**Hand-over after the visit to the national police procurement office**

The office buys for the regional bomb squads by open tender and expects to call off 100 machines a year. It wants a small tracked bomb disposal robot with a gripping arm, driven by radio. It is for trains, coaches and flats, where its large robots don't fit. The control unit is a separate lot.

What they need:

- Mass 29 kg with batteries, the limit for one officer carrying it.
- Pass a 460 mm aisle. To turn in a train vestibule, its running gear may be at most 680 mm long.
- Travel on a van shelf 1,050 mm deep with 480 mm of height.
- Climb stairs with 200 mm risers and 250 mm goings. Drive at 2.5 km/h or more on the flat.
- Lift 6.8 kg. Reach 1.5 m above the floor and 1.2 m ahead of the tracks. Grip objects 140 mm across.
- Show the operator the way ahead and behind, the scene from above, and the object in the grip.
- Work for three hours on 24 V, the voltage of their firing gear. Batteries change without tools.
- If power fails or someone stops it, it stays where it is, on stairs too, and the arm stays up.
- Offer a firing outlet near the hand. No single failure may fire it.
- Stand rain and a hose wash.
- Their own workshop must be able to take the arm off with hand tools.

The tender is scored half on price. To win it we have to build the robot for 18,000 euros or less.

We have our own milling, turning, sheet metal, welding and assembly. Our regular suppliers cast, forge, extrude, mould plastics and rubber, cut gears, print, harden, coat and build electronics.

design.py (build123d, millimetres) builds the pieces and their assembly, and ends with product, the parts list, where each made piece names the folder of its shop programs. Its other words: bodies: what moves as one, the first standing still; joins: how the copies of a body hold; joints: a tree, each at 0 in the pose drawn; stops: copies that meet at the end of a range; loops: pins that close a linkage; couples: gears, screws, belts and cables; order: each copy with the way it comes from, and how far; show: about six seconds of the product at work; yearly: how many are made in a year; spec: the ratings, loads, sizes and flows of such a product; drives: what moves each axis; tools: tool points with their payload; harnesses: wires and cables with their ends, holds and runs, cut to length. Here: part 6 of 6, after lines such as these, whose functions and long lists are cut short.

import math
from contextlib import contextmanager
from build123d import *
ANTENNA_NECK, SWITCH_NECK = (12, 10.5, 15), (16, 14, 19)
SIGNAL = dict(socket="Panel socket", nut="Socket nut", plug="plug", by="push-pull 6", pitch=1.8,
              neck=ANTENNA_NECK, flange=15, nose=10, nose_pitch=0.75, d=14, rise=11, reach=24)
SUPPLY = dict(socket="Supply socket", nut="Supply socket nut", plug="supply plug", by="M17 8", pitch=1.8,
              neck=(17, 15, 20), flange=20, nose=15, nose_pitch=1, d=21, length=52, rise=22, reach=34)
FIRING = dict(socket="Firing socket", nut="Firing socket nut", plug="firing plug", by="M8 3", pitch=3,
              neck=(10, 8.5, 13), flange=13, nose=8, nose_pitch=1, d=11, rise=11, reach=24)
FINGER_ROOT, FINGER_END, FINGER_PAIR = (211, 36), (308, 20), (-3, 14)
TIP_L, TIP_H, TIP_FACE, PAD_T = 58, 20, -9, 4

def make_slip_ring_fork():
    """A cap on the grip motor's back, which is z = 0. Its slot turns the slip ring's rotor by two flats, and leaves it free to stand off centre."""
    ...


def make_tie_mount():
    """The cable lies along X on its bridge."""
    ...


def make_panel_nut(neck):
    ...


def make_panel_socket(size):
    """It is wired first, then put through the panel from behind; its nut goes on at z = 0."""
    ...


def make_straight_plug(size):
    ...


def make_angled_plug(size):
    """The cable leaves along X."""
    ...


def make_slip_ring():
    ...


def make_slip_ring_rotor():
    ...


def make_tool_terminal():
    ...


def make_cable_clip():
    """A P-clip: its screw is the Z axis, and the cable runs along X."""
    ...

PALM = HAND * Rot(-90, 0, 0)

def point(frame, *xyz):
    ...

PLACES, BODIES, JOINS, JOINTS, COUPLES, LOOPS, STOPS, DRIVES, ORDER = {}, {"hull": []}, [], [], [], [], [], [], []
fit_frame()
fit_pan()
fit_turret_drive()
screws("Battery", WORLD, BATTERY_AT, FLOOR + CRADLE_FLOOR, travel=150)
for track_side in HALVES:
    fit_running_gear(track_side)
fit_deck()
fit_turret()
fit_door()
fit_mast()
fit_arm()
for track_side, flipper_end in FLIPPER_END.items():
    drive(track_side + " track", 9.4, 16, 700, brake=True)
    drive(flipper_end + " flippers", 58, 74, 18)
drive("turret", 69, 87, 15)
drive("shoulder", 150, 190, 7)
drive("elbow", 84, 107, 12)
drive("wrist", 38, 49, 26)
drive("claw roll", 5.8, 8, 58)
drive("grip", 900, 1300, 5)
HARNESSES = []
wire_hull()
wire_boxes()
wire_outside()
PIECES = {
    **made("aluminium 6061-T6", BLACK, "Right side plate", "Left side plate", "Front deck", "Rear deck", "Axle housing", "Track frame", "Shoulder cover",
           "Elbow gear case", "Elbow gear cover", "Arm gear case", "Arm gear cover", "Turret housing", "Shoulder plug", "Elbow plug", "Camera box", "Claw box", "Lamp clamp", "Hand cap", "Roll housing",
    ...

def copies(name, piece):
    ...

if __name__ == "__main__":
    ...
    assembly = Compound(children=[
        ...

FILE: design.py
        *copies("Supply socket", make_panel_socket(SUPPLY)),  # Supply socket
        *copies("Firing socket", make_panel_socket(FIRING)),  # Firing socket
        *copies("Socket nut", make_panel_nut(SIGNAL["neck"])),  # Socket nut
        *copies("Supply socket nut", make_panel_nut(SUPPLY["neck"])),  # Supply socket nut
        *copies("Firing socket nut", make_panel_nut(FIRING["neck"])),  # Firing socket nut
        *copies("Switch nut", make_panel_nut(SWITCH_NECK)),  # Switch nut
        *copies("Angled plug", make_angled_plug(SIGNAL)),  # Angled plug
        *copies("Angled supply plug", make_angled_plug(SUPPLY)),  # Angled supply plug
        *copies("Angled firing plug", make_angled_plug(FIRING)),  # Angled firing plug
        *copies("Straight supply plug", make_straight_plug(SUPPLY)),  # Straight supply plug
        *copies("Tool terminal", make_tool_terminal()),  # Tool terminal
        *copies("Cable clip", make_cable_clip()),  # Cable clip
        *copies("Tie mount", make_tie_mount()),  # Tie mount
        *copies("Slip ring", make_slip_ring()),  # Slip ring
        *copies("Slip ring rotor", make_slip_ring_rotor()),  # Slip ring rotor
        *copies("Slip ring fork", make_slip_ring_fork()),  # Slip ring fork
    ])

product = {
    "name": "Tracked bomb disposal robot",
    "yearly": 100,
    "pieces": PIECES,
    "bodies": BODIES,
    "joins": JOINS,
    "joints": JOINTS,
    "stops": STOPS,
    "couples": COUPLES,
    "loops": LOOPS,
    "drives": DRIVES,
    # The drives hold this load at full reach. On a base 410 wide it stands with it to about 1 m ahead of the shoulder and 0.6 m to the side;
    # the controller keeps it inside that, by the joints' angles and currents.
    "tools": [{"on": "Roll spindle-1", "at": point(PALM, FINGER_END[0] + TIP_L / 2, 0), "payload_kg": 6.8}],
    "harnesses": HARNESSES,
    "order": ORDER,
    "show": [
        {"move": {"right track": -240, "left track": 240, "front flippers": 40, "rear flippers": -12}, "seconds": 1.2},
        {"move": {"turret": -15, "shoulder": 105, "elbow": 75, "wrist": 30, "grip": 18, "front flippers": 0}, "seconds": 1.8},
        {"move": {"grip": 6}, "seconds": 0.6},
        {"move": {"shoulder": 60, "elbow": 100, "wrist": -20, "turret": -70, "claw roll": 180}, "seconds": 1.8},
        {"move": {"turret": 0, "shoulder": 0, "elbow": 0, "wrist": 0, "claw roll": 360, "grip": 0, "rear flippers": 0}, "seconds": 1.6},
    ],
    "spec": {"grams": 29000, "size": [410, None, None], "volts": 24, "run_hours": 3},
}
